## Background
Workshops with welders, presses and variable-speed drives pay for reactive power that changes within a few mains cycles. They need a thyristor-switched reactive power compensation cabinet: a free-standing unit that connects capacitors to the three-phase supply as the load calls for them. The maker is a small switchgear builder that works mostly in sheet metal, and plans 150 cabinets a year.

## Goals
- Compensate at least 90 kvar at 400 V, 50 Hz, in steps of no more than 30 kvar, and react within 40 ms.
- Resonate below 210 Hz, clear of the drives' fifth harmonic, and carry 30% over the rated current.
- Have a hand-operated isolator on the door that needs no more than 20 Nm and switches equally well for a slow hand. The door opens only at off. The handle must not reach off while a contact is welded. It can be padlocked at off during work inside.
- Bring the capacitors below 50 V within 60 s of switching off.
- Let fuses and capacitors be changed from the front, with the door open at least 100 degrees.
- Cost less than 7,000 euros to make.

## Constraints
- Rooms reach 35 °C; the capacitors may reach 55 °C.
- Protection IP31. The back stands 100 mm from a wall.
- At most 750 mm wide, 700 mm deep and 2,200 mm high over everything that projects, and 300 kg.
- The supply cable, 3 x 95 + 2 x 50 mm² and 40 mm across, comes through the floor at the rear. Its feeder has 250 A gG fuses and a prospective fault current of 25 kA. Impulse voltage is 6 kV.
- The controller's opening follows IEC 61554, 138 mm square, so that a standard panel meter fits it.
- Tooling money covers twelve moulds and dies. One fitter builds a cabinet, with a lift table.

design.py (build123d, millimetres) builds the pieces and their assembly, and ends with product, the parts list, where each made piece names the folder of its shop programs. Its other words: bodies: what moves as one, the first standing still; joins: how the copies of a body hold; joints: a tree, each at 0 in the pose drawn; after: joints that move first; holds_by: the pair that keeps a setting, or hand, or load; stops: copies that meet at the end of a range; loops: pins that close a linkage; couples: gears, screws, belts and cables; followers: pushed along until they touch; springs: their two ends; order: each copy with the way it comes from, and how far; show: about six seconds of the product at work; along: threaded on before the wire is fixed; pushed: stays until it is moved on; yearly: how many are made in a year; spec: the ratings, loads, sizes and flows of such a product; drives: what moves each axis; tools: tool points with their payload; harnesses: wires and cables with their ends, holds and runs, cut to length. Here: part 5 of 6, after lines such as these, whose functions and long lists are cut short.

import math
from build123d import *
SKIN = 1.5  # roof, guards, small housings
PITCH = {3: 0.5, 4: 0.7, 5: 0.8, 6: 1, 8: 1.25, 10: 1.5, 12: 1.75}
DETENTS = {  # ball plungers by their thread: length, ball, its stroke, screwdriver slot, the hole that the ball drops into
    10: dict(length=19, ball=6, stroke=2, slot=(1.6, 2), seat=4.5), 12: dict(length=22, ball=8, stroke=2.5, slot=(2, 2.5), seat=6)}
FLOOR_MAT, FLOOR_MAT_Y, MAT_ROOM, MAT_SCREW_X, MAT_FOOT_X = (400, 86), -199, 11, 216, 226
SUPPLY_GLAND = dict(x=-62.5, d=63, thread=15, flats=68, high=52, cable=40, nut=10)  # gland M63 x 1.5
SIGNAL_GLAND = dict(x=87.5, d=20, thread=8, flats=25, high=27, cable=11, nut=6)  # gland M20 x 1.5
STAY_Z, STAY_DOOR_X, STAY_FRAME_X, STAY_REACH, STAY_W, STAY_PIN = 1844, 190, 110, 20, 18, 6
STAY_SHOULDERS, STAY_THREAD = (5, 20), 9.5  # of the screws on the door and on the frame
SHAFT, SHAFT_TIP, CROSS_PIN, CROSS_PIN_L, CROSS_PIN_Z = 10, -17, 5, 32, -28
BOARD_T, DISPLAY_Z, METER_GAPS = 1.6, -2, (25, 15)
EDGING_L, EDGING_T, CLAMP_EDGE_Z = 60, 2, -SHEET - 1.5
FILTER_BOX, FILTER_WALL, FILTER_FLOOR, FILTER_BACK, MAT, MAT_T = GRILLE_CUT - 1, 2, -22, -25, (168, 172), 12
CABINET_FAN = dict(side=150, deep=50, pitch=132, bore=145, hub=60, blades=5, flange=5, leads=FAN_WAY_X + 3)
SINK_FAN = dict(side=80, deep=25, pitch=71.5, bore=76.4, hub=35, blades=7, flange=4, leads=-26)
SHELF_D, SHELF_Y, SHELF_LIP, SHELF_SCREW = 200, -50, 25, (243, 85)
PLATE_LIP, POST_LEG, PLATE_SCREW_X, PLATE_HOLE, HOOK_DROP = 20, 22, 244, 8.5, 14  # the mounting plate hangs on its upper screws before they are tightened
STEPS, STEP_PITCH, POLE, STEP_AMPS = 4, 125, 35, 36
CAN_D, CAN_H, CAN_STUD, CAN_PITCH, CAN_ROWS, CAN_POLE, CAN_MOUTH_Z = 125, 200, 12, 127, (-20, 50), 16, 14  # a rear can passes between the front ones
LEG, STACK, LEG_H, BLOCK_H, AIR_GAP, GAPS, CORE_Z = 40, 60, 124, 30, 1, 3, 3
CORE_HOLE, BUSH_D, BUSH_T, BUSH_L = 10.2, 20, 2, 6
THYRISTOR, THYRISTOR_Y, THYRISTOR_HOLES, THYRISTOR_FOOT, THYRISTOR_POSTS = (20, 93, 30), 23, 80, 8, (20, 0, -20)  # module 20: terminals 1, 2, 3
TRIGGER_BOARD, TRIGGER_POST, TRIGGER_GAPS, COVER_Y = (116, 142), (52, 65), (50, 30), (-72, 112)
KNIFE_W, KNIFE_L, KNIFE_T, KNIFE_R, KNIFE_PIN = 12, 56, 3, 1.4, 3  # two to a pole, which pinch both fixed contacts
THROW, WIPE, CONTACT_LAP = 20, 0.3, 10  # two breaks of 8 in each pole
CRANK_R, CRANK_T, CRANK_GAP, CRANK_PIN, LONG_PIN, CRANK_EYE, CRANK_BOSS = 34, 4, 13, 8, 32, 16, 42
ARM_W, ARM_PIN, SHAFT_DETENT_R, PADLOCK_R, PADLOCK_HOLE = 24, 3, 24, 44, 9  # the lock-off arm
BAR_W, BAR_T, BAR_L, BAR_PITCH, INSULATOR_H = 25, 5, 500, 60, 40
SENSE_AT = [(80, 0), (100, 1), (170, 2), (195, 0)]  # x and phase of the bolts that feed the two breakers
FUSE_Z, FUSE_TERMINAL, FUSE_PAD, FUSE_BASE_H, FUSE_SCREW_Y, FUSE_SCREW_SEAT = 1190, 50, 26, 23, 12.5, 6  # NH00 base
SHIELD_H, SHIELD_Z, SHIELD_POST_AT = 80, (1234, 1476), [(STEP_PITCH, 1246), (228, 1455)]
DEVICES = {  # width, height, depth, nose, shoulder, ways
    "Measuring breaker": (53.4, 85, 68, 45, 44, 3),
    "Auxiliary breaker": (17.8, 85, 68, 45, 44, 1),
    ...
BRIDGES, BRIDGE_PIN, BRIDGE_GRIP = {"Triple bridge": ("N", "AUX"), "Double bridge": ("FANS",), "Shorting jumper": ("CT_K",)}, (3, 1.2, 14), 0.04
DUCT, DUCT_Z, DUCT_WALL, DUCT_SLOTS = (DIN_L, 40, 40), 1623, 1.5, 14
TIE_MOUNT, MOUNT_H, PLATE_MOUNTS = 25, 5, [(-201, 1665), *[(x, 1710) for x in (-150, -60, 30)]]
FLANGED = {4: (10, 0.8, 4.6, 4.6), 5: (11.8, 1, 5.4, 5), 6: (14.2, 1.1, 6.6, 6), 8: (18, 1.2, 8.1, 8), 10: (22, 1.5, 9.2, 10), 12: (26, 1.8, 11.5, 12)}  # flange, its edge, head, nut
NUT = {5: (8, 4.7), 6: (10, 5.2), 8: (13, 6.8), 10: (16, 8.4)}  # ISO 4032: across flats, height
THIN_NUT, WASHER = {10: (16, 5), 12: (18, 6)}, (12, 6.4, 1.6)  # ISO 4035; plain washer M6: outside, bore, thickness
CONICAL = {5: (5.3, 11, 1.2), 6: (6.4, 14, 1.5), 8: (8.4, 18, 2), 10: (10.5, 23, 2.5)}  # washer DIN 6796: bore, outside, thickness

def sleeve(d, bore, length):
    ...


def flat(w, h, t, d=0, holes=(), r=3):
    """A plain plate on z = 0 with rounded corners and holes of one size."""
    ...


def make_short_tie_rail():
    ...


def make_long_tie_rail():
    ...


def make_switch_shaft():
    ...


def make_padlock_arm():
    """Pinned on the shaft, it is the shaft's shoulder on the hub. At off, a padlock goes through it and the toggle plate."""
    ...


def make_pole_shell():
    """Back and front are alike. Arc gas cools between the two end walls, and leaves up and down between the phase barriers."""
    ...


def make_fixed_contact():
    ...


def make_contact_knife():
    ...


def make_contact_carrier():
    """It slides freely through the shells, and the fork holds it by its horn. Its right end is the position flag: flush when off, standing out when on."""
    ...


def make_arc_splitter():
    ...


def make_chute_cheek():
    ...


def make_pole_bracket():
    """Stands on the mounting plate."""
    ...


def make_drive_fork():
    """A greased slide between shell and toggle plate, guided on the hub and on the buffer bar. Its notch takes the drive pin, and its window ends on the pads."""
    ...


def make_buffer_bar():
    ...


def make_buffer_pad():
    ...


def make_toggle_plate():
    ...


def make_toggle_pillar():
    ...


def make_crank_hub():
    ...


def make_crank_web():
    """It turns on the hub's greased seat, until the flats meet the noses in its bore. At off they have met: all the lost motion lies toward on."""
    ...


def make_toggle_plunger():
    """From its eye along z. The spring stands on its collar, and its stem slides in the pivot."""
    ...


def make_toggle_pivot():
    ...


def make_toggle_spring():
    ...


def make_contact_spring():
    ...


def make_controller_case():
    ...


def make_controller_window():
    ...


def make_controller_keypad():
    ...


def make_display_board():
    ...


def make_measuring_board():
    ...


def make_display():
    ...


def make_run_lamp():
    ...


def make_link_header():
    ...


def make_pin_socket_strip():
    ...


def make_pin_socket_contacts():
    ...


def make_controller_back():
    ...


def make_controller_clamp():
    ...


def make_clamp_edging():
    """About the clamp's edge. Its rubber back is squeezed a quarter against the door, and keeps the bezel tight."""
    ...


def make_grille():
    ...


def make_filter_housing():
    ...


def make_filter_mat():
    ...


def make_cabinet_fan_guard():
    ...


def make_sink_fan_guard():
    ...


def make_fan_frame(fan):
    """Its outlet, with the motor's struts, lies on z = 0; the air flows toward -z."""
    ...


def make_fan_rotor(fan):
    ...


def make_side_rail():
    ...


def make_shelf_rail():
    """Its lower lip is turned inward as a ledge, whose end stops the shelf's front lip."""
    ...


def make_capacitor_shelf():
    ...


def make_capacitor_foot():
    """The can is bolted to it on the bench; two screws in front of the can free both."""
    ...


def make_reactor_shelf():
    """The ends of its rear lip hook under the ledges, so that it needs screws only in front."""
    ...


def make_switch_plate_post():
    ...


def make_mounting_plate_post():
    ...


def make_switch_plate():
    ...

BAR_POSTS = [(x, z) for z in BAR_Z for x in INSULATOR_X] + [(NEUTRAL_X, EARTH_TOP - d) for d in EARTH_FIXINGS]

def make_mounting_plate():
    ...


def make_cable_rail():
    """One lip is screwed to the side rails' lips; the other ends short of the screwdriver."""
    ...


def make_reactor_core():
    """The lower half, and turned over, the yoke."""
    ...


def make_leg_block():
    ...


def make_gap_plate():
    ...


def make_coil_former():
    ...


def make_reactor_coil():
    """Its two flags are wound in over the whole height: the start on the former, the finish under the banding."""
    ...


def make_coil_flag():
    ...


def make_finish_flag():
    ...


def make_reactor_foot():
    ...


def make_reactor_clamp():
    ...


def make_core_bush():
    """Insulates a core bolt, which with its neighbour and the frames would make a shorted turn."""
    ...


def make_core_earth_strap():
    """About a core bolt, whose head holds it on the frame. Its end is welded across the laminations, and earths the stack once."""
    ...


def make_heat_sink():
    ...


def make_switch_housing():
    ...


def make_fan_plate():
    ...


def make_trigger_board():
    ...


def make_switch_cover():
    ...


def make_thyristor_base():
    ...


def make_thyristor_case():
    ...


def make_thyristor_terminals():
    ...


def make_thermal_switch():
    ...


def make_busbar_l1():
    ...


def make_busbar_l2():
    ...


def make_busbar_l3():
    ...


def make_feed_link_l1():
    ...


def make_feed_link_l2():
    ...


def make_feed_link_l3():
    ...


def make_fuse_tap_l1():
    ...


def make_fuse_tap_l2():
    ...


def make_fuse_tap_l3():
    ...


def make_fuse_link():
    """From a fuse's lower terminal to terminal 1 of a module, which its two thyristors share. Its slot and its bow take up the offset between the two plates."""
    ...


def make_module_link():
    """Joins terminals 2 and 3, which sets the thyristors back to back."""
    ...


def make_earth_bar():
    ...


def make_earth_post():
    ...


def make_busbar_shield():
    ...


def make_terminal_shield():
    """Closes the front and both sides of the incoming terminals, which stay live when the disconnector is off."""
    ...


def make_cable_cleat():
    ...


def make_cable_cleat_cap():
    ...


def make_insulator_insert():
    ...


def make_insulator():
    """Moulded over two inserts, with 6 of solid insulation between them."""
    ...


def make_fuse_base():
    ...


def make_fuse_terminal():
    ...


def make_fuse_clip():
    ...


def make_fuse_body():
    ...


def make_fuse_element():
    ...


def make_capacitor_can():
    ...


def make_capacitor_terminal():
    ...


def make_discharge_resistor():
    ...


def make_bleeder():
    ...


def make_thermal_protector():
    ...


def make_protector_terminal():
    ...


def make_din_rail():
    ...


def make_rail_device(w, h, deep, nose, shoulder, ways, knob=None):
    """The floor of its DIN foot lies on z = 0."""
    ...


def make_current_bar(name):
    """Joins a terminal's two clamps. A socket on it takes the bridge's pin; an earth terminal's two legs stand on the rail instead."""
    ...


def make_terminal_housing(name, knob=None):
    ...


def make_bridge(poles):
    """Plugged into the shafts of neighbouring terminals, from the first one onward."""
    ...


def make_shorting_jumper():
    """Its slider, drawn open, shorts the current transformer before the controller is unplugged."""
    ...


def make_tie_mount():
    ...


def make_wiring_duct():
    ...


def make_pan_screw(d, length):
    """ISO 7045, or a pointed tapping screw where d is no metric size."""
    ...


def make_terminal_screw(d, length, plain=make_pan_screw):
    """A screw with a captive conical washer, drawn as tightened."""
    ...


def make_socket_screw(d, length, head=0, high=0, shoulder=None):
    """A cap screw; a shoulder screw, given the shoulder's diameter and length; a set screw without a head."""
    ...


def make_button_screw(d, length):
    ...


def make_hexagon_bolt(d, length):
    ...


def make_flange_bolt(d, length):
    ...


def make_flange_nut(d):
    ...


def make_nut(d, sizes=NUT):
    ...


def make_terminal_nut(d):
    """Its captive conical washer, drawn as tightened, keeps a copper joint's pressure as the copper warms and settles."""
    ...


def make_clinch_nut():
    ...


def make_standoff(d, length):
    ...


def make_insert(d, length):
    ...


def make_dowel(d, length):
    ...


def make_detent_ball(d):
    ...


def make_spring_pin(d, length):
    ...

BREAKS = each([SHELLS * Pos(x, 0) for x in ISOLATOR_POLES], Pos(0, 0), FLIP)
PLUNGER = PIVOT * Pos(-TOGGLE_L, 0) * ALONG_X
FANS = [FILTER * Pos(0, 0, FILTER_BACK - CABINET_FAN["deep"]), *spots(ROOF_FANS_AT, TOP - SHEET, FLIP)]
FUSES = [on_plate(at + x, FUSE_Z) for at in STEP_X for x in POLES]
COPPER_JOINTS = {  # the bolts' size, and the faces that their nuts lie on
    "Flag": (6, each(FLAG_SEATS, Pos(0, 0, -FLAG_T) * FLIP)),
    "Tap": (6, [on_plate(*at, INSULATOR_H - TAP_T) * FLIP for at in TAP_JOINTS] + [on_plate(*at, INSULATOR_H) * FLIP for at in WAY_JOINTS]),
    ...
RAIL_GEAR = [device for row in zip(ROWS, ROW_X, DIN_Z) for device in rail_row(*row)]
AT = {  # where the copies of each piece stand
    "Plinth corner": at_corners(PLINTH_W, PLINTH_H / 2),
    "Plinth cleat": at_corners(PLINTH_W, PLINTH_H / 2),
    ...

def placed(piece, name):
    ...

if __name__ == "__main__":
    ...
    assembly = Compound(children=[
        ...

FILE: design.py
        *placed(make_detent_ball(10), "Switch detent ball"),  # Switch detent ball
        *placed(make_nut(10, THIN_NUT), "Detent nut"),  # Detent nut
        *placed(make_padlock_arm(), "Padlock arm"),  # Padlock arm
        *placed(make_spring_pin(ARM_PIN, 20), "Arm pin"),  # Arm pin
        *placed(make_switch_shaft(), "Switch shaft"),  # Switch shaft
        *placed(make_spring_pin(CROSS_PIN, CROSS_PIN_L), "Cross pin"),  # Cross pin
        *placed(make_socket_screw(5, 8), "Shaft set screw"),  # Shaft set screw
        *placed(make_pole_bracket(), "Pole bracket"),  # Pole bracket
        *placed(make_pole_shell(), "Pole shell"),  # Pole shell
        *placed(make_fixed_contact(), "Fixed contact"),  # Fixed contact
        *placed(make_arc_splitter(), "Arc splitter"),  # Arc splitter
        *placed(make_chute_cheek(), "Chute cheek"),  # Chute cheek
        *placed(make_contact_carrier(), "Contact carrier"),  # Contact carrier
        *placed(make_contact_knife(), "Contact knife"),  # Contact knife
        *placed(make_contact_spring(), "Contact spring"),  # Contact spring
        *placed(make_spring_pin(KNIFE_PIN, 36), "Knife pin"),  # Knife pin
        *placed(make_drive_fork(), "Drive fork"),  # Drive fork
        *placed(make_buffer_bar(), "Buffer bar"),  # Buffer bar
        *placed(make_buffer_pad(), "Buffer pad"),  # Buffer pad
        *placed(make_dowel(CRANK_PIN, LONG_PIN), "Buffer pin"),  # Buffer pin
        *placed(make_toggle_plate(), "Toggle plate"),  # Toggle plate
        *placed(make_toggle_pillar(), "Toggle pillar"),  # Toggle pillar
        *placed(make_crank_hub(), "Crank hub"),  # Crank hub
        *placed(make_crank_web(), "Crank web"),  # Crank web
        *placed(make_dowel(CRANK_PIN, LONG_PIN), "Drive pin"),  # Drive pin
        *placed(make_dowel(CRANK_PIN, 20), "Crank pin"),  # Crank pin
        *placed(make_toggle_plunger(), "Toggle plunger"),  # Toggle plunger
        *placed(make_toggle_spring(), "Toggle spring"),  # Toggle spring
        *placed(make_toggle_pivot(), "Toggle pivot"),  # Toggle pivot
        *placed(make_hexagon_bolt(6, 100), "Shell bolt"),  # Shell bolt
        *placed(make_flange_nut(6), "Shell nut"),  # Shell nut
        *placed(make_controller_case(), "Controller case"),  # Controller case
        *placed(make_controller_window(), "Controller window"),  # Controller window
        *placed(make_controller_keypad(), "Controller keypad"),  # Controller keypad
        *placed(make_insert(3, 4), "Controller insert"),  # Controller insert
        *placed(make_display_board(), "Display board"),  # Display board
        *placed(make_display(), "Display"),  # Display
        *placed(make_run_lamp(), "Run lamp"),  # Run lamp
        *placed(make_link_header(), "Link header"),  # Link header
        *placed(make_pin_socket_strip(), "Link socket"),  # Link socket
        *placed(make_pin_socket_contacts(), "Link contacts"),  # Link contacts
        *placed(make_standoff(3, METER_GAPS[0]), "Display standoff"),  # Display standoff
        *placed(make_measuring_board(), "Measuring board"),  # Measuring board
        *placed(make_standoff(3, METER_GAPS[1]), "Back standoff"),  # Back standoff
        *placed(make_controller_back(), "Controller back"),  # Controller back
        *placed(make_controller_clamp(), "Controller clamp"),  # Controller clamp
        *placed(make_clamp_edging(), "Clamp edging"),  # Clamp edging
        *placed(make_pan_screw(3, 10), "Controller screw"),  # Controller screw
        *placed(make_grille(), "Grille"),  # Grille
        *placed(make_filter_housing(), "Filter housing"),  # Filter housing
        *placed(make_filter_mat(), "Filter mat"),  # Filter mat
        *placed(make_fan_frame(CABINET_FAN), "Cabinet fan frame"),  # Cabinet fan frame
        *placed(make_fan_rotor(CABINET_FAN), "Cabinet fan rotor"),  # Cabinet fan rotor
        *placed(make_cabinet_fan_guard(), "Cabinet fan guard"),  # Cabinet fan guard
        *placed(make_socket_screw(4, 60, 7, 4), "Cabinet fan screw"),  # Cabinet fan screw
        *placed(make_flange_nut(4), "Cabinet fan nut"),  # Cabinet fan nut
        *placed(make_shelf_rail(), "Shelf rail"),  # Shelf rail
        *placed(make_side_rail(), "Side rail"),  # Side rail
        *placed(make_pan_screw(5.5, 13), "Rail screw"),  # Rail screw
        *placed(make_pan_screw(5.5, 13), "Shelf screw"),  # Shelf screw
        *placed(make_switch_plate_post(), "Switch plate post"),  # Switch plate post
        *placed(make_mounting_plate_post(), "Mounting plate post"),  # Mounting plate post
        *placed(make_pan_screw(5, 10), "Post screw"),  # Post screw
        *placed(make_pan_screw(6, 12), "Plate screw"),  # Plate screw
        *placed(make_pan_screw(5.5, 13), "Cable rail screw"),  # Cable rail screw
        *placed(make_capacitor_shelf(), "Capacitor shelf"),  # Capacitor shelf
        *placed(make_reactor_shelf(), "Reactor shelf"),  # Reactor shelf
        *placed(make_switch_plate(), "Switch plate"),  # Switch plate
        *placed(make_mounting_plate(), "Mounting plate"),  # Mounting plate
        *placed(make_cable_rail(), "Cable rail"),  # Cable rail
        *placed(make_capacitor_foot(), "Capacitor foot"),  # Capacitor foot
        *placed(make_pan_screw(5.5, 13), "Capacitor foot screw"),  # Capacitor foot screw
        *placed(make_capacitor_can(), "Capacitor can"),  # Capacitor can
        *placed(make_capacitor_terminal(), "Capacitor terminal"),  # Capacitor terminal
        *placed(make_discharge_resistor(), "Discharge resistor"),  # Discharge resistor
        *placed(make_flange_nut(12), "Capacitor nut"),  # Capacitor nut
        *placed(make_bleeder(), "Bleeder"),  # Bleeder
        *placed(make_pan_screw(5.5, 13), "Bleeder screw"),  # Bleeder screw
        *placed(make_reactor_core(), "Reactor core"),  # Reactor core
        *placed(make_reactor_core(), "Reactor yoke"),  # Reactor yoke
        *placed(make_leg_block(), "Leg block"),  # Leg block
        *placed(make_gap_plate(), "Gap plate"),  # Gap plate
        *placed(make_coil_former(), "Coil former"),  # Coil former
        *placed(make_reactor_coil(), "Reactor coil"),  # Reactor coil
        *placed(make_coil_flag(), "Coil flag"),  # Coil flag
        *placed(make_finish_flag(), "Finish flag"),  # Finish flag
        *placed(make_flange_bolt(6, 16), "Flag bolt"),  # Flag bolt
        *placed(make_reactor_foot(), "Reactor foot"),  # Reactor foot
        *placed(make_reactor_clamp(), "Reactor clamp"),  # Reactor clamp
        *placed(make_hexagon_bolt(8, 90), "Core bolt"),  # Core bolt
        *placed(make_core_bush(), "Core bush"),  # Core bush
        *placed(make_flange_nut(8), "Core nut"),  # Core nut
        *placed(make_core_earth_strap(), "Core earth strap"),  # Core earth strap
        *placed(make_hexagon_bolt(6, 150), "Tie bolt"),  # Tie bolt
        *placed(make_flange_nut(6), "Tie nut"),  # Tie nut
        *placed(make_flange_bolt(8, 20), "Foot bolt"),  # Foot bolt
        *placed(make_flange_nut(8), "Foot nut"),  # Foot nut
        *placed(make_thermal_protector(), "Thermal protector"),  # Thermal protector
        *placed(make_protector_terminal(), "Protector terminal"),  # Protector terminal
        *placed(make_pan_screw(3, 12), "Protector terminal screw"),  # Protector terminal screw
        *placed(make_heat_sink(), "Heat sink"),  # Heat sink
        *placed(make_switch_housing(), "Switch housing"),  # Switch housing
        *placed(make_button_screw(4, 10), "Sink screw"),  # Sink screw
        *placed(make_pan_screw(5, 8), "Housing screw"),  # Housing screw
        *placed(make_fan_plate(), "Fan plate"),  # Fan plate
        *placed(make_fan_frame(SINK_FAN), "Sink fan frame"),  # Sink fan frame
        *placed(make_fan_rotor(SINK_FAN), "Sink fan rotor"),  # Sink fan rotor
        *placed(make_sink_fan_guard(), "Sink fan guard"),  # Sink fan guard
        *placed(make_pan_screw(4.2, 32), "Sink fan screw"),  # Sink fan screw
        *placed(make_thyristor_base(), "Thyristor base"),  # Thyristor base
        *placed(make_thyristor_case(), "Thyristor case"),  # Thyristor case
        *placed(make_thyristor_terminals(), "Thyristor terminals"),  # Thyristor terminals
        *placed(make_pan_screw(5, 16), "Thyristor screw"),  # Thyristor screw
        *placed(make_module_link(), "Module link"),  # Module link
        *placed(make_terminal_screw(5, 12), "Link screw"),  # Link screw
        *placed(make_terminal_screw(5, 12), "Output screw"),  # Output screw
        *placed(make_thermal_switch(), "Fan thermal switch"),  # Fan thermal switch
        *placed(make_thermal_switch(), "Thermal cut-out"),  # Thermal cut-out
        *placed(make_standoff(4, TRIGGER_GAPS[0]), "Trigger standoff"),  # Trigger standoff
        *placed(make_trigger_board(), "Trigger board"),  # Trigger board
        *placed(make_standoff(4, TRIGGER_GAPS[1]), "Cover standoff"),  # Cover standoff
        *placed(make_switch_cover(), "Switch cover"),  # Switch cover
        *placed(make_pan_screw(4, 10), "Cover screw"),  # Cover screw
        *placed(make_fuse_base(), "Fuse base"),  # Fuse base
        *placed(make_fuse_terminal(), "Fuse terminal"),  # Fuse terminal
        *placed(make_fuse_clip(), "Fuse clip"),  # Fuse clip
        *placed(make_fuse_body(), "Fuse body"),  # Fuse body
        *placed(make_fuse_element(), "Fuse element"),  # Fuse element
        *placed(make_terminal_screw(8, 16, make_hexagon_bolt), "Fuse bolt"),  # Fuse bolt
        *placed(make_fuse_link(), "Fuse link"),  # Fuse link
        *placed(make_fuse_tap_l1(), "Fuse tap L1"),  # Fuse tap L1
        *placed(make_fuse_tap_l2(), "Fuse tap L2"),  # Fuse tap L2
        *placed(make_fuse_tap_l3(), "Fuse tap L3"),  # Fuse tap L3
        *placed(make_busbar_l1(), "Busbar L1"),  # Busbar L1
        *placed(make_busbar_l2(), "Busbar L2"),  # Busbar L2
        *placed(make_busbar_l3(), "Busbar L3"),  # Busbar L3
        *placed(make_feed_link_l1(), "Feed link L1"),  # Feed link L1
        *placed(make_feed_link_l2(), "Feed link L2"),  # Feed link L2
        *placed(make_feed_link_l3(), "Feed link L3"),  # Feed link L3
        *placed(make_flange_bolt(6, 16), "Tap bolt"),  # Tap bolt
        *placed(make_flange_bolt(5, 16), "Sense bolt"),  # Sense bolt
        *placed(make_flange_bolt(8, 20), "Feed bolt"),  # Feed bolt
        *placed(make_insulator(), "Insulator"),  # Insulator
        *placed(make_insulator_insert(), "Insulator insert"),  # Insulator insert
        *placed(make_flange_bolt(8, 12), "Insulator foot bolt"),  # Insulator foot bolt
        *placed(make_flange_bolt(8, 16), "Insulator bolt"),  # Insulator bolt
        *placed(make_earth_bar(), "Earth bar"),  # Earth bar
        *placed(make_earth_bar(), "Neutral bar"),  # Neutral bar
        *placed(make_flange_bolt(10, 25), "Supply bolt"),  # Supply bolt
        *placed(make_terminal_nut(6), "Flag nut"),  # Flag nut
        *placed(make_terminal_nut(6), "Tap nut"),  # Tap nut
        *placed(make_terminal_nut(5), "Sense nut"),  # Sense nut
        *placed(make_terminal_nut(8), "Feed nut"),  # Feed nut
        *placed(make_terminal_nut(10), "Supply nut"),  # Supply nut
        *placed(make_earth_post(), "Earth post"),  # Earth post
        *placed(make_hexagon_bolt(8, 60), "Earth post bolt"),  # Earth post bolt
        *placed(make_flange_nut(8), "Earth post nut"),  # Earth post nut
        *placed(make_pan_screw(5, 12), "Gear screw"),  # Gear screw
        *placed(make_standoff(5, SHIELD_H), "Shield standoff"),  # Shield standoff
        *placed(make_busbar_shield(), "Busbar shield"),  # Busbar shield
        *placed(make_terminal_shield(), "Terminal shield"),  # Terminal shield
        *placed(make_pan_screw(5, 10), "Shield screw"),  # Shield screw
        *placed(make_cable_cleat(), "Cable cleat"),  # Cable cleat
        *placed(make_cable_cleat_cap(), "Cable cleat cap"),  # Cable cleat cap
        *placed(sleeve(*WASHER), "Cleat washer"),  # Cleat washer
        *placed(make_hexagon_bolt(6, 100), "Cleat bolt"),  # Cleat bolt
        *placed(make_clinch_nut(), "Cleat nut"),  # Cleat nut
        *placed(make_din_rail(), "DIN rail"),  # DIN rail
        *placed(make_wiring_duct(), "Wiring duct"),  # Wiring duct
        *placed(flat(*DUCT[:2], DUCT_WALL, r=0.5), "Duct lid"),  # Duct lid
        *placed(make_pan_screw(5, 8), "DIN rail screw"),  # DIN rail screw
        *placed(make_rail_device(*DEVICES["Measuring breaker"], "toggle"), "Measuring breaker"),  # Measuring breaker
        *placed(make_rail_device(*DEVICES["Auxiliary breaker"], "toggle"), "Auxiliary breaker"),  # Auxiliary breaker
        *placed(make_rail_device(*DEVICES["Power supply"]), "Power supply"),  # Power supply
        *placed(make_rail_device(*DEVICES["Cabinet thermostat"], "dial"), "Cabinet thermostat"),  # Cabinet thermostat
        *placed(make_terminal_housing("Rail terminal", "shaft"), "Rail terminal"),  # Rail terminal
        *placed(make_current_bar("Rail terminal"), "Rail terminal bar"),  # Rail terminal bar
        *placed(make_terminal_housing("Earth terminal"), "Earth terminal"),  # Earth terminal
        *placed(make_current_bar("Earth terminal"), "Earth terminal bar"),  # Earth terminal bar
        *placed(make_terminal_housing("Test terminal", "shaft"), "Test terminal"),  # Test terminal
        *placed(make_current_bar("Test terminal"), "Test terminal bar"),  # Test terminal bar
        *placed(make_rail_device(*DEVICES["End stop"]), "End stop"),  # End stop
        *placed(make_bridge(3), "Triple bridge"),  # Triple bridge
        *placed(make_bridge(2), "Double bridge"),  # Double bridge
        *placed(make_shorting_jumper(), "Shorting jumper"),  # Shorting jumper
        *placed(make_short_tie_rail(), "Short tie rail"),  # Short tie rail
        *placed(make_long_tie_rail(), "Long tie rail"),  # Long tie rail
        *placed(make_tie_mount(), "Plate tie mount"),  # Plate tie mount
        *placed(make_tie_mount(), "Roof tie mount"),  # Roof tie mount
    ])


# ---------------------------------------------------------------- Product
def copies(*names):
    return [f"{name}-{k + 1}" for name in names for k in range(len(AT[name]))]


def share(k, units, *names):
    """The copies that belong to the k-th of so many like units."""
    return [copy for name in names for n in [len(AT[name]) // units] for copy in copies(name)[k * n:(k + 1) * n]]


def place_of(copy):
    name, _, number = copy.rpartition("-")
    return AT[name][int(number) - 1]


def point(place, *at):
    return [round(v, 3) for v in (place * Pos(*at or (0, 0, 0))).position]


def axis(place, way=(0, 0, 1)):
    return [round(v, 3) + 0.0 for v in (place * Pos(*way)).position - place.position]


def made(material, finish, *names):
    return {name: {"folder": name.lower().replace(" ", "_"), "material": material, "finish": finish} for name in names}


def standard(size, *names):
    return {name: {"bought": size} for name in names}


def bought(what, material, finish, grams, *threads, **more):
    return {"bought": what, "material": material, "finish": finish, **({"grams": grams} if grams else {}), **({"threads": list(threads)} if threads else {}), **more}


def thread(male, d, start, end, at=(0, 0), pitch=None):
    return {"male": male, "d": d, "pitch": pitch or PITCH[d], "from": [*at, start], "to": [*at, end]}


def flange_bolts(d, length, *names):
    return {name: bought(f"hex flange bolt M{d} x {length}, class 8.8, zinc plated, DIN 6921", "steel, class 8.8", ZINC, None, thread(True, d, 0, -length)) for name in names}


def flange_nuts(d, *names):
    return {name: bought(f"serrated flange nut M{d}, class 8, zinc plated, DIN 6923", "steel, class 8", ZINC, None, thread(False, d, 0, FLANGED[d][3])) for name in names}


def terminal_nut(d):
    _, outside, t = CONICAL[d]
    return bought(f"hexagon nut M{d} with captive conical washer {outside} x {t}, class 8, zinc flake coated", "steel, class 8", ZINC, None, thread(False, d, t, t + NUT[d][1]))


def standoff(d, length, material, finish):
    return bought(f"hexagon standoff M{d} x {length}, male-female", material, finish, None, thread(True, d, 0, -min(2 * d, 8)), thread(False, d, length, length - 2.5 * d))


def weld_stud(d, length, kind):
    return bought(f"weld stud M{d} x {length}, {kind}, steel 4.8, copper plated", "mild steel S235", "copper plated steel", None, thread(True, d, 1, length))


def spring_pin(d, length):
    shear = {3: 6.32, 4: 11.24, 5: 17.54}[d]
    return bought(f"slotted spring pin ISO 8752 {d} x {length}, heavy duty, {shear} kN", "spring steel", "oiled spring steel", None)


def joined(kind, these, those):
    """Each of these to its share of those."""
    return [[copy, those[k * len(those) // len(these)], kind] for k, copy in enumerate(these)]


def put(these, way=None, travel=60):
    return {"put": these, **({"from": list(way), "travel": travel} if way else {})}


def led(these, *moves):
    return {"put": these, "path": [list(move) for move in moves]}


def fit(these, travel=40):
    """Each copy comes down its own z axis: one step for each direction."""
    ways = {}
    for copy in these:
        ways.setdefault(tuple(axis(place_of(copy))), []).append(copy)
    return [put(group, way, travel) for way, group in ways.items()]


def group(name, steps, way, travel):
    return [{"group": name, "steps": steps}, put(["@" + name], way, travel)]


GREY, ZINC, BLACK = "#d3d5d2 paint", "zinc steel", "#26272b plastic"  # powder RAL 7035
LEFT, RIGHT, FRONT, REAR, BELOW, ABOVE = (-1, 0, 0), (1, 0, 0), (0, -1, 0), (0, 1, 0), (0, 0, -1), (0, 0, 1)
UNIT = {
    "cabinet fan": "external-rotor motor with axial fan 150 x 150 x 50, 230 V 35 W, 2700 rpm, 320 m3/h, ball bearings",
    "sink fan": "brushless motor with axial fan 80 x 80 x 25, 24 V 2.4 W, 3000 rpm, 64 m3/h, ball bearings",
    "capacitor": "three-phase power capacitor 33 kvar 480 V, 3 x 154 uF, 125 x 200, with 3 x 120 kohm discharge resistors",
    "thyristor": "dual thyristor module 20 mm, 1800 V 106 A, 36 W loss",
    "fuse base": "fuse base NH00 3-pole 160 A 690 V with sprung clips",
    "fuse": "fuse NH00 gR 63 A 690 V 100 kA",
    "socket": "pin header, female 2x8, 2.54 mm pitch, 8.5 mm high",
    "rail terminal": "screw terminal for DIN rail, 4 mm2, 32 A 800 V",
    "earth terminal": "earth terminal for DIN rail, 4 mm2, its foot bonded to the rail",
    "test terminal": "test disconnect terminal for DIN rail, 4 mm2, 20 A 500 V",
    "sealing washer": "sealing washer M12, 13 x 29, stainless steel with 2 mm of bonded EPDM",
    "duct": "slotted wiring duct 40 x 40 with lid",
    "detent M10": "ball plunger M10 x 19, slot, steel, 20 to 40 N",
    "detent M12": "ball plunger M12 x 22, slot, steel, 30 to 55 N, with a thread-locking patch",
}


def reactor_steps(k):
    own = lambda *names: share(k, STEPS, *names)
    coils = [step for n in range(3 * k, 3 * k + 3) for step in group(f"coil {n + 1}", [
        put([f"Reactor coil-{n + 1}"]), put([f"Coil flag-{n + 1}"], ABOVE, 150), put([f"Finish flag-{n + 1}"], BELOW, 150),
        put([f"Coil former-{n + 1}"], BELOW, 150),  # the foil gets its flags first, and is then wound on the former
        *[put(own("Thermal protector"), FRONT)] * (n % 3 == 1)], ABOVE, 150)]
    layers = [own(name)[n::count] for n in range(GAPS) for name, count in (("Gap plate", GAPS), ("Leg block", GAPS - 1)) if n < count]  # glued up in a jig

    def framed(n, stack, frames):
        half = lambda name: share(2 * k + n, 2 * STEPS, name)
        return [put(own(stack)), *[put([frame], way) for frame, way in zip(own(frames), (REAR, FRONT))],
                *fit(half("Core bush") + half("Core earth strap"), 60), *fit(half("Core bolt"), 130), *fit(half("Core nut"), 60)]

    return [
        *group(f"reactor {k + 1}", [
            *framed(0, "Reactor core", "Reactor foot"), *[put(layer, ABOVE) for layer in layers], *coils,
            *group(f"yoke {k + 1}", framed(1, "Reactor yoke", "Reactor clamp"), ABOVE, 60),
            *fit(own("Tie bolt"), 190),  # 2 kN each: they draw the yoke onto the gap plates, far beyond its pulsing pull of 700 N a leg
            led(own("Tie nut")[::2], (0, 0, -18), (0, -60, 0)), led(own("Tie nut")[1::2], (0, 0, -18), (0, 60, 0)),
            led(own("Flag bolt"), (0, 0, 18), (0, -40, 0)), led(own("Flag nut"), (0, 0, -15), (0, -40, 0)),
            *fit(own("Protector terminal")), *fit(own("Protector terminal screw"), 60)], ABOVE, 250),
        *fit(own("Foot bolt"), 60), led(own("Foot nut")[::2], (0, 0, 18), (0, -60, 0)), led(own("Foot nut")[1::2], (0, 0, 18), (0, 60, 0))]


def switch_steps(k):
    own = lambda *names: share(k, STEPS, *names)
    return group(f"switch {k + 1}", [
        put(own("Switch housing")), *fit(own("Fan plate"), 70), *fit(own("Heat sink"), 100), *fit(own("Sink screw")),
        *fit(own("Sink fan frame", "Sink fan rotor"), 60), *fit(own("Sink fan guard")), *fit(own("Sink fan screw"), 60),
        *[put(share(n, 3 * STEPS, "Thyristor base", "Thyristor case", "Thyristor terminals"), FRONT) for n in range(3 * k, 3 * k + 3)],  # on thermal paste
        *fit(own("Module link"), 60), *fit(own("Thyristor screw", "Output screw", "Fan thermal switch", "Thermal cut-out", "Trigger standoff"), 60)], FRONT, 450)


def chute_steps(k):
    """A pack of splitters, staked in its cheeks and stood in its pocket."""
    first, second = share(k, len(BREAKS), "Chute cheek")
    return group(f"arc chute {k + 1}", [put([first]), put(share(k, len(BREAKS), "Arc splitter"), axis(BREAKS[k])), *fit([second])], FRONT, 60)


def panel_steps(k, way):
    """Its spacers are tacked on and it is coated before it gets its gaskets."""
    layers = (share(k, 3, "Panel spacer"), share(k, 3, "Panel gasket"), copies("Side gasket", "Rear gasket")[2 * k:][:2])
    return group(f"panel {k + 1}", [put([copies("Side panel", "Rear panel")[k]]), *[put(layer, [-v for v in way]) for layer in layers]], way, 60)


def inward(these, *moves):
    """Left and right copies in turn, brought in between the uprights and then against them."""
    return [led(these[k::2], (x, 0, 0), *moves) for k, x in enumerate((25, -25))]


def detent(name, k=1):
    """Its two parts come as one."""
    return [put([f"{name}-{k}", f"{name} ball-{k}"], axis(AT[name][k - 1], BELOW), 40)]


RAIL_COPIES = [f"{name}-{[kind for kind, _ in RAIL_GEAR[:k + 1]].count(name)}" for k, (name, _) in enumerate(RAIL_GEAR)]
TERMINALS = [copy for copy in RAIL_COPIES if "terminal" in copy]

FRAME_STEPS = [
    put(["Floor pan-1"]), *fit(copies("Mat nut"), 10),
    *[step for post, nuts in (("Lock upright-1", (4, 5, 6)), ("Hinge upright-1", (7, 8, 9)), ("Rear upright-1", (1, 2, 3, 16, 17, 18)), ("Rear upright-2", range(10, 16)))
      for step in group(post.lower().replace("-", " "), [put([post]), *fit([f"Clinch nut-{n}" for n in nuts], 10)], ABOVE, 60)],
    *group("top", [put(["Top pan-1"]), put(copies("Roof weld nut") + ["Earth stud-1", "Earth stud-2", "Stay hanger-1"], BELOW)], ABOVE, 80),
    *[step for k in range(4) for step in group(f"plinth corner {k + 1}",
                                               [put([f"Plinth corner-{k + 1}"]), put([f"Plinth cleat-{k + 1}"], axis(AT["Plinth cleat"][k], (1, 1, 0)), 120)], BELOW, 60)],
    *fit(copies("Plinth bolt"), 80), led(copies("Plinth nut")[:2], (0, 0, -25), (100, 0, 0)), led(copies("Plinth nut")[2:], (0, 0, -25), (-100, 0, 0)),
    *fit(copies("Plinth front", "Plinth rear", "Plinth side")), *fit(copies("Plinth screw")),
    *group("glands", [put(["Gland plate-1"]), *fit(copies("Supply gland", "Signal gland")), *fit(copies("Supply gland nut", "Signal gland nut"))], ABOVE, 100),
    *fit(copies("Gland plate screw"), 60), *fit(copies("Earth stud nut")[:2] + ["Roof tie mount-1"], 60),
    *[step for k in (1, 2) for names, travel in ((("frame", "rotor"), 60), (("guard",), 40), (("screw",), 80), (("nut",), 40))
      for step in fit(share(k, len(FANS), *[f"Cabinet fan {name}" for name in names]), travel)],
    *inward(copies("Shelf rail", "Side rail"), (0, 0, 40), (0, -600, 0)), *[step for k in range(2) for step in inward(share(k, 2, "Rail screw"), (0, 160 * k - 80, 0))],
    *inward(copies("Switch plate post", "Mounting plate post"), (0, -500, 0)), *fit(copies("Post screw"), 80),
    put(copies("Cable rail"), RIGHT, 620), *fit(copies("Cable rail screw")),
]

ISOLATOR_STEPS = [
    put(["Pole bracket-1"]), put(["Pole shell-1"], FRONT), *[step for k in range(len(BREAKS)) for step in chute_steps(k)],
    {"group": "knives", "steps": [put(["Contact carrier-1"]), put(copies("Contact knife"), ABOVE), put(copies("Contact spring"), ABOVE), *fit(copies("Knife pin"), 60)]},
    led(["@knives"], (THROW, 0, 0), (0, -60, 0)), put(copies("Fixed contact"), FRONT),  # with contact grease; laid in at on, and slid into the chutes
    put(["Pole shell-2"], FRONT), *fit(["Drive fork-1"], 60),
    *group("buffer", [put(["Buffer bar-1"]), *fit(copies("Buffer pin")), put(["Buffer pad-1"], LEFT), put(["Buffer pad-2"], RIGHT)], FRONT, 60), *fit(["Toggle plate-1"]),
    *group("toggle", [
        put(["Crank web-1"]), put(copies("Crank hub", "Toggle plunger"), FRONT), *fit(["Crank web-2"]), put(copies("Crank pin", "Drive pin"), FRONT),
        *fit(["Toggle spring-1"], 90), put(["Toggle pivot-1"], axis(PLUNGER))], FRONT, 60),
    *fit(copies("Toggle pillar")), *fit(["Toggle plate-2"]), *fit(copies("Shell bolt"), 120), *fit(copies("Shell nut")),
]

PLATE_STEPS = [
    put(["Mounting plate-1"]), *fit(copies("Cleat nut")),
    *[step for k, insulator in enumerate(copies("Insulator"))
      for step in group(f"insulator {k + 1}", [put(share(k, len(BAR_POSTS), "Insulator insert")), put([insulator], FRONT)], FRONT, 60)],  # it is moulded round them
    *fit(copies("Earth post", "DIN rail", "Wiring duct")), *fit(copies("Insulator foot bolt"), 70), *fit(copies("DIN rail screw"), 60),
    *[put([copy, copy.replace("-", " bar-")] if copy in TERMINALS else [copy], RIGHT, 220) for copy in RAIL_COPIES], *fit(copies(*BRIDGES, "Plate tie mount"), 80),
    *[put(share(k, STEPS, "Fuse base", "Fuse terminal", "Fuse clip"), FRONT, 120) for k in range(STEPS)],
    *group("disconnector", ISOLATOR_STEPS, FRONT, 120), *fit(copies("Gear screw"), 130),
    *[step for k in range(3) for step in group(f"phase {k + 1}", [
        put([f"Busbar L{k + 1}-1"]), put(copies(f"Fuse tap L{k + 1}"), REAR),
        *[step for kind in ("bolt", "nut")
          for step in fit(copies(f"Tap {kind}")[k * STEPS:][:STEPS] + [copy for copy, at in zip(copies(f"Sense {kind}"), SENSE_AT) if at[1] == k])]], FRONT, 120)],
    *[step for k, bar in enumerate(("Earth bar", "Neutral bar")) for step in group(bar.lower(), [
        put(copies(bar)), *[step for kind in ("bolt", "nut") for step in fit(copies(f"Tap {kind}")[3 * (STEPS + k):][:3] + [f"Supply {kind}-{k + 1}"])]], FRONT, 120)],
    *fit(copies("Insulator bolt", "Earth post bolt"), 130), *fit(copies("Earth post nut"), 60),
    *fit(copies("Feed link L1", "Feed link L2", "Feed link L3"), 80), *fit(copies("Feed bolt"), 90),
    *[led(share(k, 3, "Feed nut"), *way)
      for k, way in enumerate((((0, 20, 0), (0, 0, BAR_PITCH / 2), (400, 0, 0)), ((0, 32, 0), (400, 0, 0)), ((0, 32, 0), (0, 0, 200))))],
    *fit(copies("Shield standoff"), 130),
]

DOOR_STEPS = [
    put(["Door-1"]), put(copies("Hinge knuckle", "Guide stud", "Short tie rail", "Long tie rail") + ["Earth stud-3", "Stay bracket-1"], REAR),
    put(copies("Door stile"), REAR), put(copies("Door rail"), REAR),
    put(copies("Hinge block"), REAR), led(copies("Hinge pin"), (0, 0, 75), (0, 40, 0)),  # greased, and dropped in by hand
    put(copies("Door gasket"), REAR), put(copies("Rail gasket"), REAR), *fit(["Earth stud nut-3"]),
    *group("dish", [put(["Lock dish-1"]), put(["Lever ejector-1"], REAR), put(["Ejector spring-1"], REAR)], FRONT, 40), *fit(["Lock spindle-1"]),
    *group("lever", [put(["Lock lever-1"]), *fit(["Key barrel-1"]), put(["Key O-ring-1"], REAR), put(["E-clip-1"], LEFT)], FRONT, 40),
    put(["Lever pin-1"], RIGHT), put(["Key pin-1"], RIGHT),
    *group("lock case", [put(["Lock case-1"]), put(["Lock detent nut-1"], FRONT)], REAR, 60), put(["Lock pinion-1"], REAR),
    *[step for k, (end, way) in enumerate(((ABOVE, RIGHT), (BELOW, LEFT))) for step in group(f"rod {k + 1}", [
        put([f"Lock rod-{k + 1}"]), put(share(k, 2, "Rod guide"), end, 600), put(share(k, 2, "Lock pin"), way)], REAR, 60)],
    *fit(copies("Guide nut")), put(["Lock cover-1"], REAR), *fit(copies("Lock screw")), put(["E-clip-2"], RIGHT), *detent("Lock detent"),
    *fit(["Handle base-1"]), put(["Handle coupler-1"], REAR, 90),
    *group("handle", [put(["Switch handle-1"]), *fit(["Handle insert-1"])], FRONT, 40),
    *fit(["Coupler screw-1"], 90),  # with thread locker
    put(["Interlock bridge-1"], REAR), *fit(copies("Handle base screw")), *detent("Switch detent"), *fit(["Detent nut-1"]),
    *group("controller", [
        put(["Controller case-1"]), put(copies("Controller insert", "Controller window", "Controller keypad"), REAR),
        *group("display", [put(["Display board-1"]), *fit(copies("Display", "Run lamp", "Link header"))], REAR, 60),
        *fit(copies("Display standoff"), 60), *group("measuring", [put(["Measuring board-1"]), *fit(copies("Link socket", "Link contacts"))], REAR, 40),
        *fit(copies("Back standoff")), put(["Controller back-1"], REAR)], FRONT, 150),
    *[step for k in range(2) for step in group(f"clamp {k + 1}", [put([f"Controller clamp-{k + 1}"]), put([f"Clamp edging-{k + 1}"], FRONT)], REAR, 60)],
    *fit(copies("Controller screw")),
    *group("filter fan", [
        put(["Filter housing-1"]), put(["Cabinet fan frame-1", "Cabinet fan rotor-1"], REAR), *fit(["Cabinet fan guard-1"]),
        *fit(share(0, len(FANS), "Cabinet fan screw"), 100), *fit(share(0, len(FANS), "Cabinet fan nut"))], FRONT, 180),
    *fit(["Filter mat-1"]), *fit(["Grille-1"]), *fit(copies("Warning label", "Rating label")),
]

ORDER = [
    *FRAME_STEPS, *fit(["Switch plate-1"], 450), *fit(copies("Plate screw")[:4], 450),
    led(["Capacitor shelf-1"], (0, 0, 40), (0, -350, 0)),
    *[step for n, more in enumerate(([*fit(copies("Bleeder")), *fit(copies("Bleeder screw"))], []))  # equipped on the bench, and slid in from a lift table
      for step in group(f"reactor shelf {n + 1}", [put([f"Reactor shelf-{n + 1}"]), *reactor_steps(2 * n), *reactor_steps(2 * n + 1), *more], FRONT, 350)],
    *fit(copies("Shelf screw")),
    *[step for k in range(STEPS) for own in [lambda *names: share(k, STEPS, *names)] for step in (
        {"group": f"capacitor {k + 1}",
         "steps": [put(own("Capacitor foot")), put(own("Capacitor can", "Capacitor terminal", "Discharge resistor"), ABOVE), *fit(own("Capacitor nut"))]},
        led([f"@capacitor {k + 1}"], (0, 0, 16), (0, -350, 0)), *fit(own("Capacitor foot screw")))],
    *[step for k in range(STEPS) for step in switch_steps(k)], *fit(copies("Housing screw"), 450),
    *fit(copies("Plate screw")[6:], 350), {"group": "bars and controls", "steps": PLATE_STEPS}, led(["@bars and controls"], (0, 0, HOOK_DROP), (0, -350, 0)),
    *fit(copies("Plate screw")[4:6], 350), *[step for name in ("Cable cleat", "Cable cleat cap", "Cleat washer", "Cleat bolt") for step in fit(copies(name), 350)],
    *fit(copies("Fuse link"), 300), *fit(copies("Fuse bolt", "Link screw"), 300),
    *[put(share(k, len(FUSES), "Fuse body", "Fuse element"), FRONT, 300) for k in range(len(FUSES))],
    *fit(copies("Trigger board"), 300), *fit(copies("Cover standoff"), 300), *fit(copies("Switch cover", "Busbar shield", "Terminal shield"), 300),
    *fit(copies("Cover screw", "Shield screw"), 300),
    *group("shaft", [put(["Switch shaft-1"]), put(copies("Cross pin", "Arm pin"), RIGHT), put(["Padlock arm-1"], REAR)], FRONT, 300),
    *fit(["Shaft set screw-1"]), *detent("Switch detent", 2), *fit(["Detent nut-2"]),  # the set screw with thread locker
    *[led(copies(name), (0, 0, 50), (0, -150, 0)) for name in ("Floor mat", "Mat frame")], led(copies("Mat screw"), (0, 0, 60), (0, -150, 0)),
    *group("door", DOOR_STEPS, FRONT, 150), *fit(copies("Hinge screw"), 60),
    led(share(0, 2, "Lock keeper"), (0, 0, 14), (30, 0, 0), (0, 80, 0)), led(share(1, 2, "Lock keeper"), (7, 0, 0), (0, 0, -14), (0, 80, 0), (0, 0, 30), (-120, 0, 0)),
    led(copies("Keeper screw"), (20, 0, 0), (0, 30, 0), (-120, 0, 0)),
    *[put([copy], BELOW, 30) for copy in ("Stay friction washer-1", "Door stay-1", "Stay friction washer-2", "Stay spring-1")], *fit(copies("Stay screw", "Stay guide screw")),
    led(copies("Stay nut"), (0, 0, 7), (0, 60, 0), (0, 0, -30), (0, 500, 0)), *fit(["Duct lid-1"], 80),
    *[step for k, way in enumerate((LEFT, RIGHT, REAR)) for step in panel_steps(k, way)],
    *fit(copies("Panel screw")), *fit(copies("Roof spacer")), *fit(["Roof cap-1"]),
    *[put(share(k, 4, "Roof seal", "Roof washer"), ABOVE) for k in range(4)], *fit(copies("Roof bolt"), 70),
]

PIECES = {
    **made("steel DC01", GREY, "Plinth corner", "Plinth cleat", "Plinth front", "Plinth rear", "Plinth side", "Floor pan", "Lock upright", "Hinge upright", "Rear upright",
           "Top pan", "Side panel", "Rear panel", "Roof cap", "Door", "Stay bracket", "Stay hanger", "Short tie rail", "Long tie rail"),
    **made("mild steel S235", GREY, "Panel spacer", "Roof spacer", "Door stile", "Door rail", "Hinge knuckle"),
    **made("galvanised steel DX51D", ZINC, "Gland plate", "Side rail", "Capacitor shelf", "Reactor shelf", "Switch plate", "Mounting plate", "Cable rail",
           "Shelf rail", "Switch plate post", "Mounting plate post", "Capacitor foot", "Mat frame",
           "Pole bracket", "Toggle plate", "Interlock bridge", "Controller clamp", "Lock cover", "Cabinet fan guard", "Sink fan guard"),
    **made("structural steel S355", ZINC, "Reactor foot", "Reactor clamp"),
    **made("steel DC01", ZINC, "Switch housing", "Fan plate", "Arc splitter"),
    **made("mild steel S235", ZINC, "Hinge block", "Door stay", "Lock keeper", "Lock rod", "Earth post", "Padlock arm", "Toggle pillar", "Buffer bar", "Crank web"),
    **made("wear steel 450 HB", "phosphated steel", "Drive fork"),
    **made("rubber PU", "#c98a2b rubber", "Buffer pad"),
    **made("vulcanised fibre", "#8c4a3c plastic", "Chute cheek"),
    **made("steel C45", ZINC, "Lock pinion", "Switch shaft"),
    **made("free-cutting steel 11SMnPb30", ZINC, "Handle coupler", "Crank hub", "Toggle plunger", "Toggle pivot"),
    **made("spring steel", "phosphated steel", "Toggle spring", "Contact spring", "Ejector spring", "Stay spring"),
    **made("BMC", "#59626e plastic", "Pole shell"),
    **made("BMC", "red plastic", "Insulator"),
    **made("brass C360", "brass", "Insulator insert"),
    **made("GPO-3 laminate", "#b5342a plastic", "Contact carrier", "Cable cleat", "Cable cleat cap"),
    **made("copper ETP", "silver", "Fixed contact", "Contact knife"),
    **made("free-cutting steel 11SMnPb30", "blackened steel", "Lock spindle", "Key barrel"),
    **made("stainless steel 304", "#26272b paint", "Lock lever"),
    **made("stainless steel 304", "stainless steel", "Core earth strap"),
    **made("PA12", BLACK, "Lock dish", "Lever ejector", "Lock case", "Rod guide", "Handle base", "Switch handle"),
    **made("PC-ABS V0", "#3d3c40 plastic", "Controller case"),
    **made("ABS V0", "#3d3c40 plastic", "Controller back"),
    **made("ABS V0", "#d5d9dc plastic", "Grille", "Filter housing"),
    **made("silicone", "black rubber", "Controller keypad"),
    **made("foam", "black rubber", "Door gasket", "Rail gasket", "Panel gasket", "Side gasket", "Rear gasket"),
    **made("acrylic", "clear", "Controller window"),
    **made("PC V0", "clear", "Switch cover", "Busbar shield", "Terminal shield"),
    **made("FR4", "green", "Display board", "Measuring board", "Trigger board"),
    **made("electrical steel M400-50A", "#4a4640 paint", "Reactor core", "Leg block"),
    "Reactor yoke": {"folder": "reactor_core", "material": "electrical steel M400-50A", "finish": "#4a4640 paint"},
    **made("G10 laminate", "#9aa564 plastic", "Gap plate"),
    **made("insulation winding", "#b9a468 plastic", "Coil former"),
    **made("copper winding", "copper", "Reactor coil"),
    **made("aluminium 6063-T6", "aluminium", "Heat sink"),
    **made("copper ETP", "copper", *[f"{name} L{k}" for name in ("Busbar", "Feed link") for k in (1, 2, 3)], "Coil flag", "Finish flag", "Earth bar"),  # tinned at the joints
    **made("copper ETP", "tin", "Fuse tap L1", "Fuse tap L2", "Fuse tap L3", "Fuse link", "Module link"),
    "Neutral bar": {"folder": "earth_bar", "material": "copper ETP", "finish": "copper"},

    "Cabinet fan frame": bought(UNIT["cabinet fan"], "aluminium A380", "black paint", 620),

    "Cabinet fan rotor": bought(UNIT["cabinet fan"], "pbt, glass-filled, on a steel rotor", "dark grey plastic", 260),
    "Sink fan frame": bought(UNIT["sink fan"], "pbt, glass-filled", "black plastic", 43.5),
    "Sink fan rotor": bought(UNIT["sink fan"], "pbt, glass-filled, on a steel ring magnet", "dark grey plastic", 30),
    "Capacitor can": bought(UNIT["capacitor"], "aluminium filled with film and resin", "aluminium", 2800, thread(True, CAN_STUD, 0, -16)),
    "Capacitor terminal": bought(UNIT["capacitor"], "PA6-GF30 V0", "black plastic", 110),
    "Discharge resistor": bought(UNIT["capacitor"], "ceramic", "white plastic", 20),
    "Bleeder": bought("three-phase discharge resistor 3 x 22 kohm in delta, 100 W 1200 V, 25 W loss, aluminium housed, with leads", "aluminium filled with cement", "aluminium", 240),
    "Thyristor base": bought(UNIT["thyristor"], "nickel-plated copper", "nickel", 48),
    "Thyristor case": bought(UNIT["thyristor"], "PBT-GF30 V0 filled with gel", "white plastic", 43,
                             *[thread(False, 5, THYRISTOR[2] - 1, THYRISTOR[2] - 11, (0, y)) for y in THYRISTOR_POSTS]),
    "Thyristor terminals": bought(UNIT["thyristor"], "nickel-plated copper", "nickel", 4),
    "Fan thermal switch": bought("bimetal thermostat 50 C normally open, 250 V 10 A, stud M4", "bakelite and brass", "black plastic", 8, thread(True, 4, 0, -6)),
    "Thermal cut-out": bought("bimetal thermostat 95 C normally closed, 250 V 10 A, stud M4", "bakelite and brass", "black plastic", 8, thread(True, 4, 0, -6)),
    "Thermal protector": bought("bimetal thermal protector 145 C normally closed, 250 V 2.5 A, in an insulating cap, with leads", "epoxy", "white plastic", 3),
    "Core bush": bought(f"insulating shoulder bush for M8, shank 10 x {BUSH_L}, flange {BUSH_D} x {BUSH_T}", "G10 laminate", "#9aa564 plastic", None),
    "Protector terminal": bought("porcelain terminal block, 2 poles, 2.5 mm2, 450 V 24 A", "steatite with brass inserts", "white plastic", 13),
    "Fuse base": bought(UNIT["fuse base"], "BMC", "#59626e plastic", 330),
    "Fuse terminal": bought(UNIT["fuse base"], "silver-plated copper", "silver", 21, thread(False, 8, FUSE_PAD, FUSE_PAD - 9, (0, FUSE_TERMINAL))),
    "Fuse clip": bought(UNIT["fuse base"], "silver-plated phosphor bronze", "silver", 7, flexible=True),
    "Fuse body": bought(UNIT["fuse"], "steatite filled with quartz sand", "white plastic", 110),
    "Fuse element": bought(UNIT["fuse"], "silver-plated copper", "silver", 50),
    "DIN rail": bought("DIN rail 35 x 7.5, slotted, 175 long", "galvanised steel DX51D", ZINC, None),
    "Measuring breaker": bought("circuit breaker 3-pole C6 400 V 25 kA", "PA6-GF30 V0", "light grey plastic", 330),
    "Auxiliary breaker": bought("circuit breaker 1-pole C4 230 V 25 kA", "PA6-GF30 V0", "light grey plastic", 110),
    "Power supply": bought("rail power supply 24 V 2.5 A 60 W, double insulated", "PA6-GF30 V0", "#3b5b8c plastic", 200),
    "Cabinet thermostat": bought("rail thermostat 0 to 60 C normally open, 250 V 10 A", "PA6-GF30 V0", "light grey plastic", 40),
    "Rail terminal": bought(UNIT["rail terminal"], "PA6-GF30 V0", "light grey plastic", 3.7),
    "Rail terminal bar": bought(UNIT["rail terminal"], "tinned copper", "tin", 5),
    "Earth terminal": bought(UNIT["earth terminal"], "PA6-GF30 V0", "#9fbf2e plastic", 4),
    "Earth terminal bar": bought(UNIT["earth terminal"], "tinned copper", "tin", 9),
    "Test terminal": bought(UNIT["test terminal"], "PA6-GF30 V0", "light grey plastic", 5),
    "Test terminal bar": bought(UNIT["test terminal"], "tinned copper", "tin", 7),
    "Triple bridge": bought("plug-in bridge for rail terminals, 3 poles at 6.2, 32 A", "tinned copper", "red plastic", 2.6),
    "Double bridge": bought("plug-in bridge for rail terminals, 2 poles at 6.2, 32 A", "tinned copper", "red plastic", 1.7),
    "Shorting jumper": bought("switching jumper for test terminals, 2 poles at 6.2, 20 A", "PA6-GF30 V0 with copper contacts", "orange plastic", 2),
    **dict.fromkeys(("Plate tie mount", "Roof tie mount"), bought(f"self-adhesive cable tie mount {TIE_MOUNT} x {TIE_MOUNT}", "PA6", "white plastic", None)),
    **{f"{name} detent": bought(UNIT[f"detent M{d}"], "mild steel", "blackened steel", None, thread(True, d, -DETENTS[d]["length"], 0)) for name, d in (("Switch", 10), ("Lock", 12))},
    **{f"{name} detent ball": bought(UNIT[f"detent M{d}"], "hardened steel", "hardened steel", None) for name, d in (("Switch", 10), ("Lock", 12))},
    "End stop": bought("end clip for DIN rail 35", "PA6-GF30 V0", "dark grey plastic", 8),
    "Wiring duct": bought(UNIT["duct"], "PVC", "grey plastic", 33),
    "Duct lid": bought(UNIT["duct"], "PVC", "grey plastic", 15),
    **{f"{name} gland{part}": bought(f"cable gland M{gland['d']} x 1.5, nylon, IP68" if male else f"gland locknut M{gland['d']} x 1.5, nylon", "PA6", "light grey plastic", None,
                                     thread(male, gland["d"], 0, -gland["thread"] if male else gland["nut"], pitch=1.5))
       for name, gland in (("Supply", SUPPLY_GLAND), ("Signal", SIGNAL_GLAND)) for part, male in (("", True), (" nut", False))},
    "Display": bought("graphic LCD 128 x 64 with backlight, 3.3 V 0.2 W", "glass", "#b59462 plastic", 18),
    "Run lamp": bought("LED 10 mm green, flat top, 20 mA", "epoxy", "#3fae5a plastic", 1),
    "Link header": bought("board stacker, pin header 2x8, 2.54 mm pitch, 16.5 mm high", "PBT-GF30 V0 with gold-plated brass pins", "black plastic", 2),
    "Link socket": bought(UNIT["socket"], "pbt, glass-filled", "black plastic", 0.604),
    "Link contacts": bought(UNIT["socket"], "phosphor bronze, gold flash", "gold", 0.076),
    "Clamp edging": bought(f"rubber edge channel for {SKIN} mm sheet, {EDGING_L} long", "rubber EPDM", "black rubber", None),
    "Filter mat": bought(f"filter mat G3, {MAT[0]} x {MAT[1]} x {MAT_T}", "felt", "grey felt", 8),
    "Floor mat": bought(f"filter mat G3, {FLOOR_MAT[0]} x {FLOOR_MAT[1]} x {MAT_T}", "felt", "grey felt", 9),
    "Roof washer": bought(UNIT["sealing washer"], "stainless steel 304", "stainless steel", None),
    "Roof seal": bought(UNIT["sealing washer"], "rubber EPDM", "black rubber", None),
    "Warning label": bought("self-adhesive warning triangle 100", "PVC", "#f2b91e plastic", 1),
    "Rating label": bought("self-adhesive rating label 100 x 70", "PET", "white plastic", 2),

    **standard("ISO7045 M6x12", "Plinth screw", "Plate screw"),
    **standard("ISO7045 M6x25", "Panel screw"),
    **standard("ISO7045 M5x8", "Hinge screw", "Housing screw", "DIN rail screw"),
    **standard("ISO7045 M5x10", "Shield screw", "Post screw"),
    **standard("ISO7045 M5x12", "Gear screw"),
    **standard("ISO7045 M5x16", "Thyristor screw"),
    **standard("ISO7045 M4x10", "Cover screw"),
    **standard("ISO7380 M4x10", "Sink screw"),
    **standard("ISO4762 M4x60", "Cabinet fan screw"),
    **standard("ISO7045 M3x10", "Controller screw"),
    **standard("ISO7045 M3x12", "Protector terminal screw"),
    **standard("TAPPING 5.5x13", "Rail screw", "Shelf screw", "Cable rail screw", "Keeper screw", "Gland plate screw", "Bleeder screw", "Capacitor foot screw"),
    **standard("TAPPING 4.2x13", "Handle base screw"),
    **standard("TAPPING 4.2x32", "Sink fan screw"),
    **standard("TAPPING 3.5x19", "Lock screw"),
    **standard("ISO4762 M5x50", "Coupler screw"),
    **standard("ISO4026 M5x8", "Shaft set screw"),
    **standard("ISO4017 M8x90", "Core bolt"),
    **standard("ISO4017 M8x60", "Earth post bolt"),
    **standard("ISO4017 M6x150", "Tie bolt"),
    **standard("ISO4017 M6x100", "Shell bolt", "Cleat bolt"),
    **standard("ISO4035 M10", "Detent nut"),
    **standard("ISO4035 M12", "Lock detent nut"),
    **standard("ISO7089 M6", "Cleat washer"),
    **standard("NYLON M6", "Stay friction washer"),
    **dict.fromkeys(("Drive pin", "Buffer pin"), bought(f"hardened dowel pin ISO 8734 {CRANK_PIN} m6 x {LONG_PIN}", "hardened steel", "hardened steel", None)),
    **standard("ISO2338 8x20", "Crank pin"),
    **standard("ORING 6x1.5", "Key O-ring"),
    **standard("DIN6799 5", "E-clip"),
    **standard("CLINCH M6", "Clinch nut", "Cleat nut", "Mat nut"),
    **standard("INSERT M3x4", "Controller insert"),
    **standard("INSERT M5x8", "Handle insert"),
    **flange_bolts(12, 25, "Plinth bolt"),
    **flange_bolts(12, 50, "Roof bolt"),
    **flange_bolts(10, 25, "Supply bolt"),
    **flange_bolts(8, 20, "Foot bolt", "Feed bolt"),
    **flange_bolts(8, 12, "Insulator foot bolt"),
    **flange_bolts(8, 16, "Insulator bolt"),
    **flange_bolts(6, 16, "Tap bolt", "Flag bolt"),
    **flange_bolts(5, 16, "Sense bolt"),
    **flange_nuts(12, "Plinth nut", "Capacitor nut"),
    **flange_nuts(8, "Core nut", "Foot nut", "Earth post nut"),
    **flange_nuts(6, "Tie nut", "Earth stud nut", "Guide nut", "Shell nut"),
    **flange_nuts(5, "Stay nut"),
    **flange_nuts(4, "Cabinet fan nut"),
    **{f"{name} nut": terminal_nut(d) for name, (d, _) in COPPER_JOINTS.items()},
    "Fuse bolt": bought("hexagon bolt M8 x 16 with captive conical washer, class 8.8, zinc flake coated", "steel, class 8.8", ZINC, None, thread(True, 8, 0, CONICAL[8][2] - 16)),
    "Mat screw": bought("knurled thumb screw DIN 464 M6 x 12, zinc plated", "free-cutting steel 11SMnPb30", ZINC, None, thread(True, 6, 0, -12)),
    "Roof weld nut": bought("flanged weld nut M12, ISO 21670", "mild steel S235", GREY, None, thread(False, 12, 0, FLANGED[12][3])),
    "Hinge pin": bought("clevis pin with small head DIN 1434, 6 x 70, zinc plated", "free-cutting steel 11SMnPb30", ZINC, None),
    "Cross pin": spring_pin(CROSS_PIN, CROSS_PIN_L),
    "Arm pin": spring_pin(ARM_PIN, 20),
    "Lock pin": spring_pin(5, 20),
    "Lever pin": spring_pin(4, 20),
    "Key pin": spring_pin(3, 12),
    "Knife pin": spring_pin(3, 36),
    "Earth stud": weld_stud(6, 16, "earthing type with a flange of 14"),
    "Guide stud": weld_stud(6, 16, "ISO 13918 PT"),
    **dict.fromkeys(("Link screw", "Output screw"), bought("pan head screw M5 x 12 with captive conical washer, class 8.8, zinc plated", "steel, class 8.8", ZINC, None,
                                                           thread(True, 5, 0, CONICAL[5][2] - 12))),
    **{name: bought(f"shoulder screw {STAY_PIN} x {shoulder}, M5 x {STAY_THREAD}", "steel, class 12.9", "blackened steel", None, thread(True, 5, -shoulder, -shoulder - STAY_THREAD))
       for name, shoulder in zip(("Stay screw", "Stay guide screw"), STAY_SHOULDERS)},
    "Display standoff": standoff(3, METER_GAPS[0], "brass", "brass"),
    "Back standoff": standoff(3, METER_GAPS[1], "brass", "brass"),
    "Trigger standoff": standoff(4, TRIGGER_GAPS[0], "PA6-GF30 V0", "black plastic"),
    "Cover standoff": standoff(4, TRIGGER_GAPS[1], "PA6-GF30 V0", "black plastic"),
    "Shield standoff": standoff(5, SHIELD_H, "PA6-GF30 V0", "black plastic"),
}

# ---------------------------------------------------------------- Wiring
PHASE_COLOURS, EARTHED = ("brown", "black", "grey"), "green-yellow"
REACTOR_OF = (0, 2, 3, 1)  # the outer steps have the lower reactors
OVER_REACTORS, BEFORE_FLAGS = 915, -172  # where the power wires run
RISER_Y, FLAT_RISER_Y = (SHELF_Y - SHELF_D / 2 - off for off in (9, 5))  # on the shelves' lips: as a bundle, or side by side
BEFORE_CLAMPS, FERRULE_RUN = -120, 22  # where the protectors' pairs run, and how far they leave their terminals straight
CABLE_END, STRIPPED_Z, OVER_PLATE = 15, 1680, 1790  # heights of the cables from outside
LUG_PALM, LUG_RISE = 6, 4  # from the bolt to the middle of a tubular lug's palm; a 16 mm2 wire's axis over its lug's seat
LEAD_TURN_Y, HOP_Y, TERMINAL_MOUTH, SOCKET_MOUTH = -87, -102, 5.1, 3.5  # ways under a trigger board, and its wire entries' heights
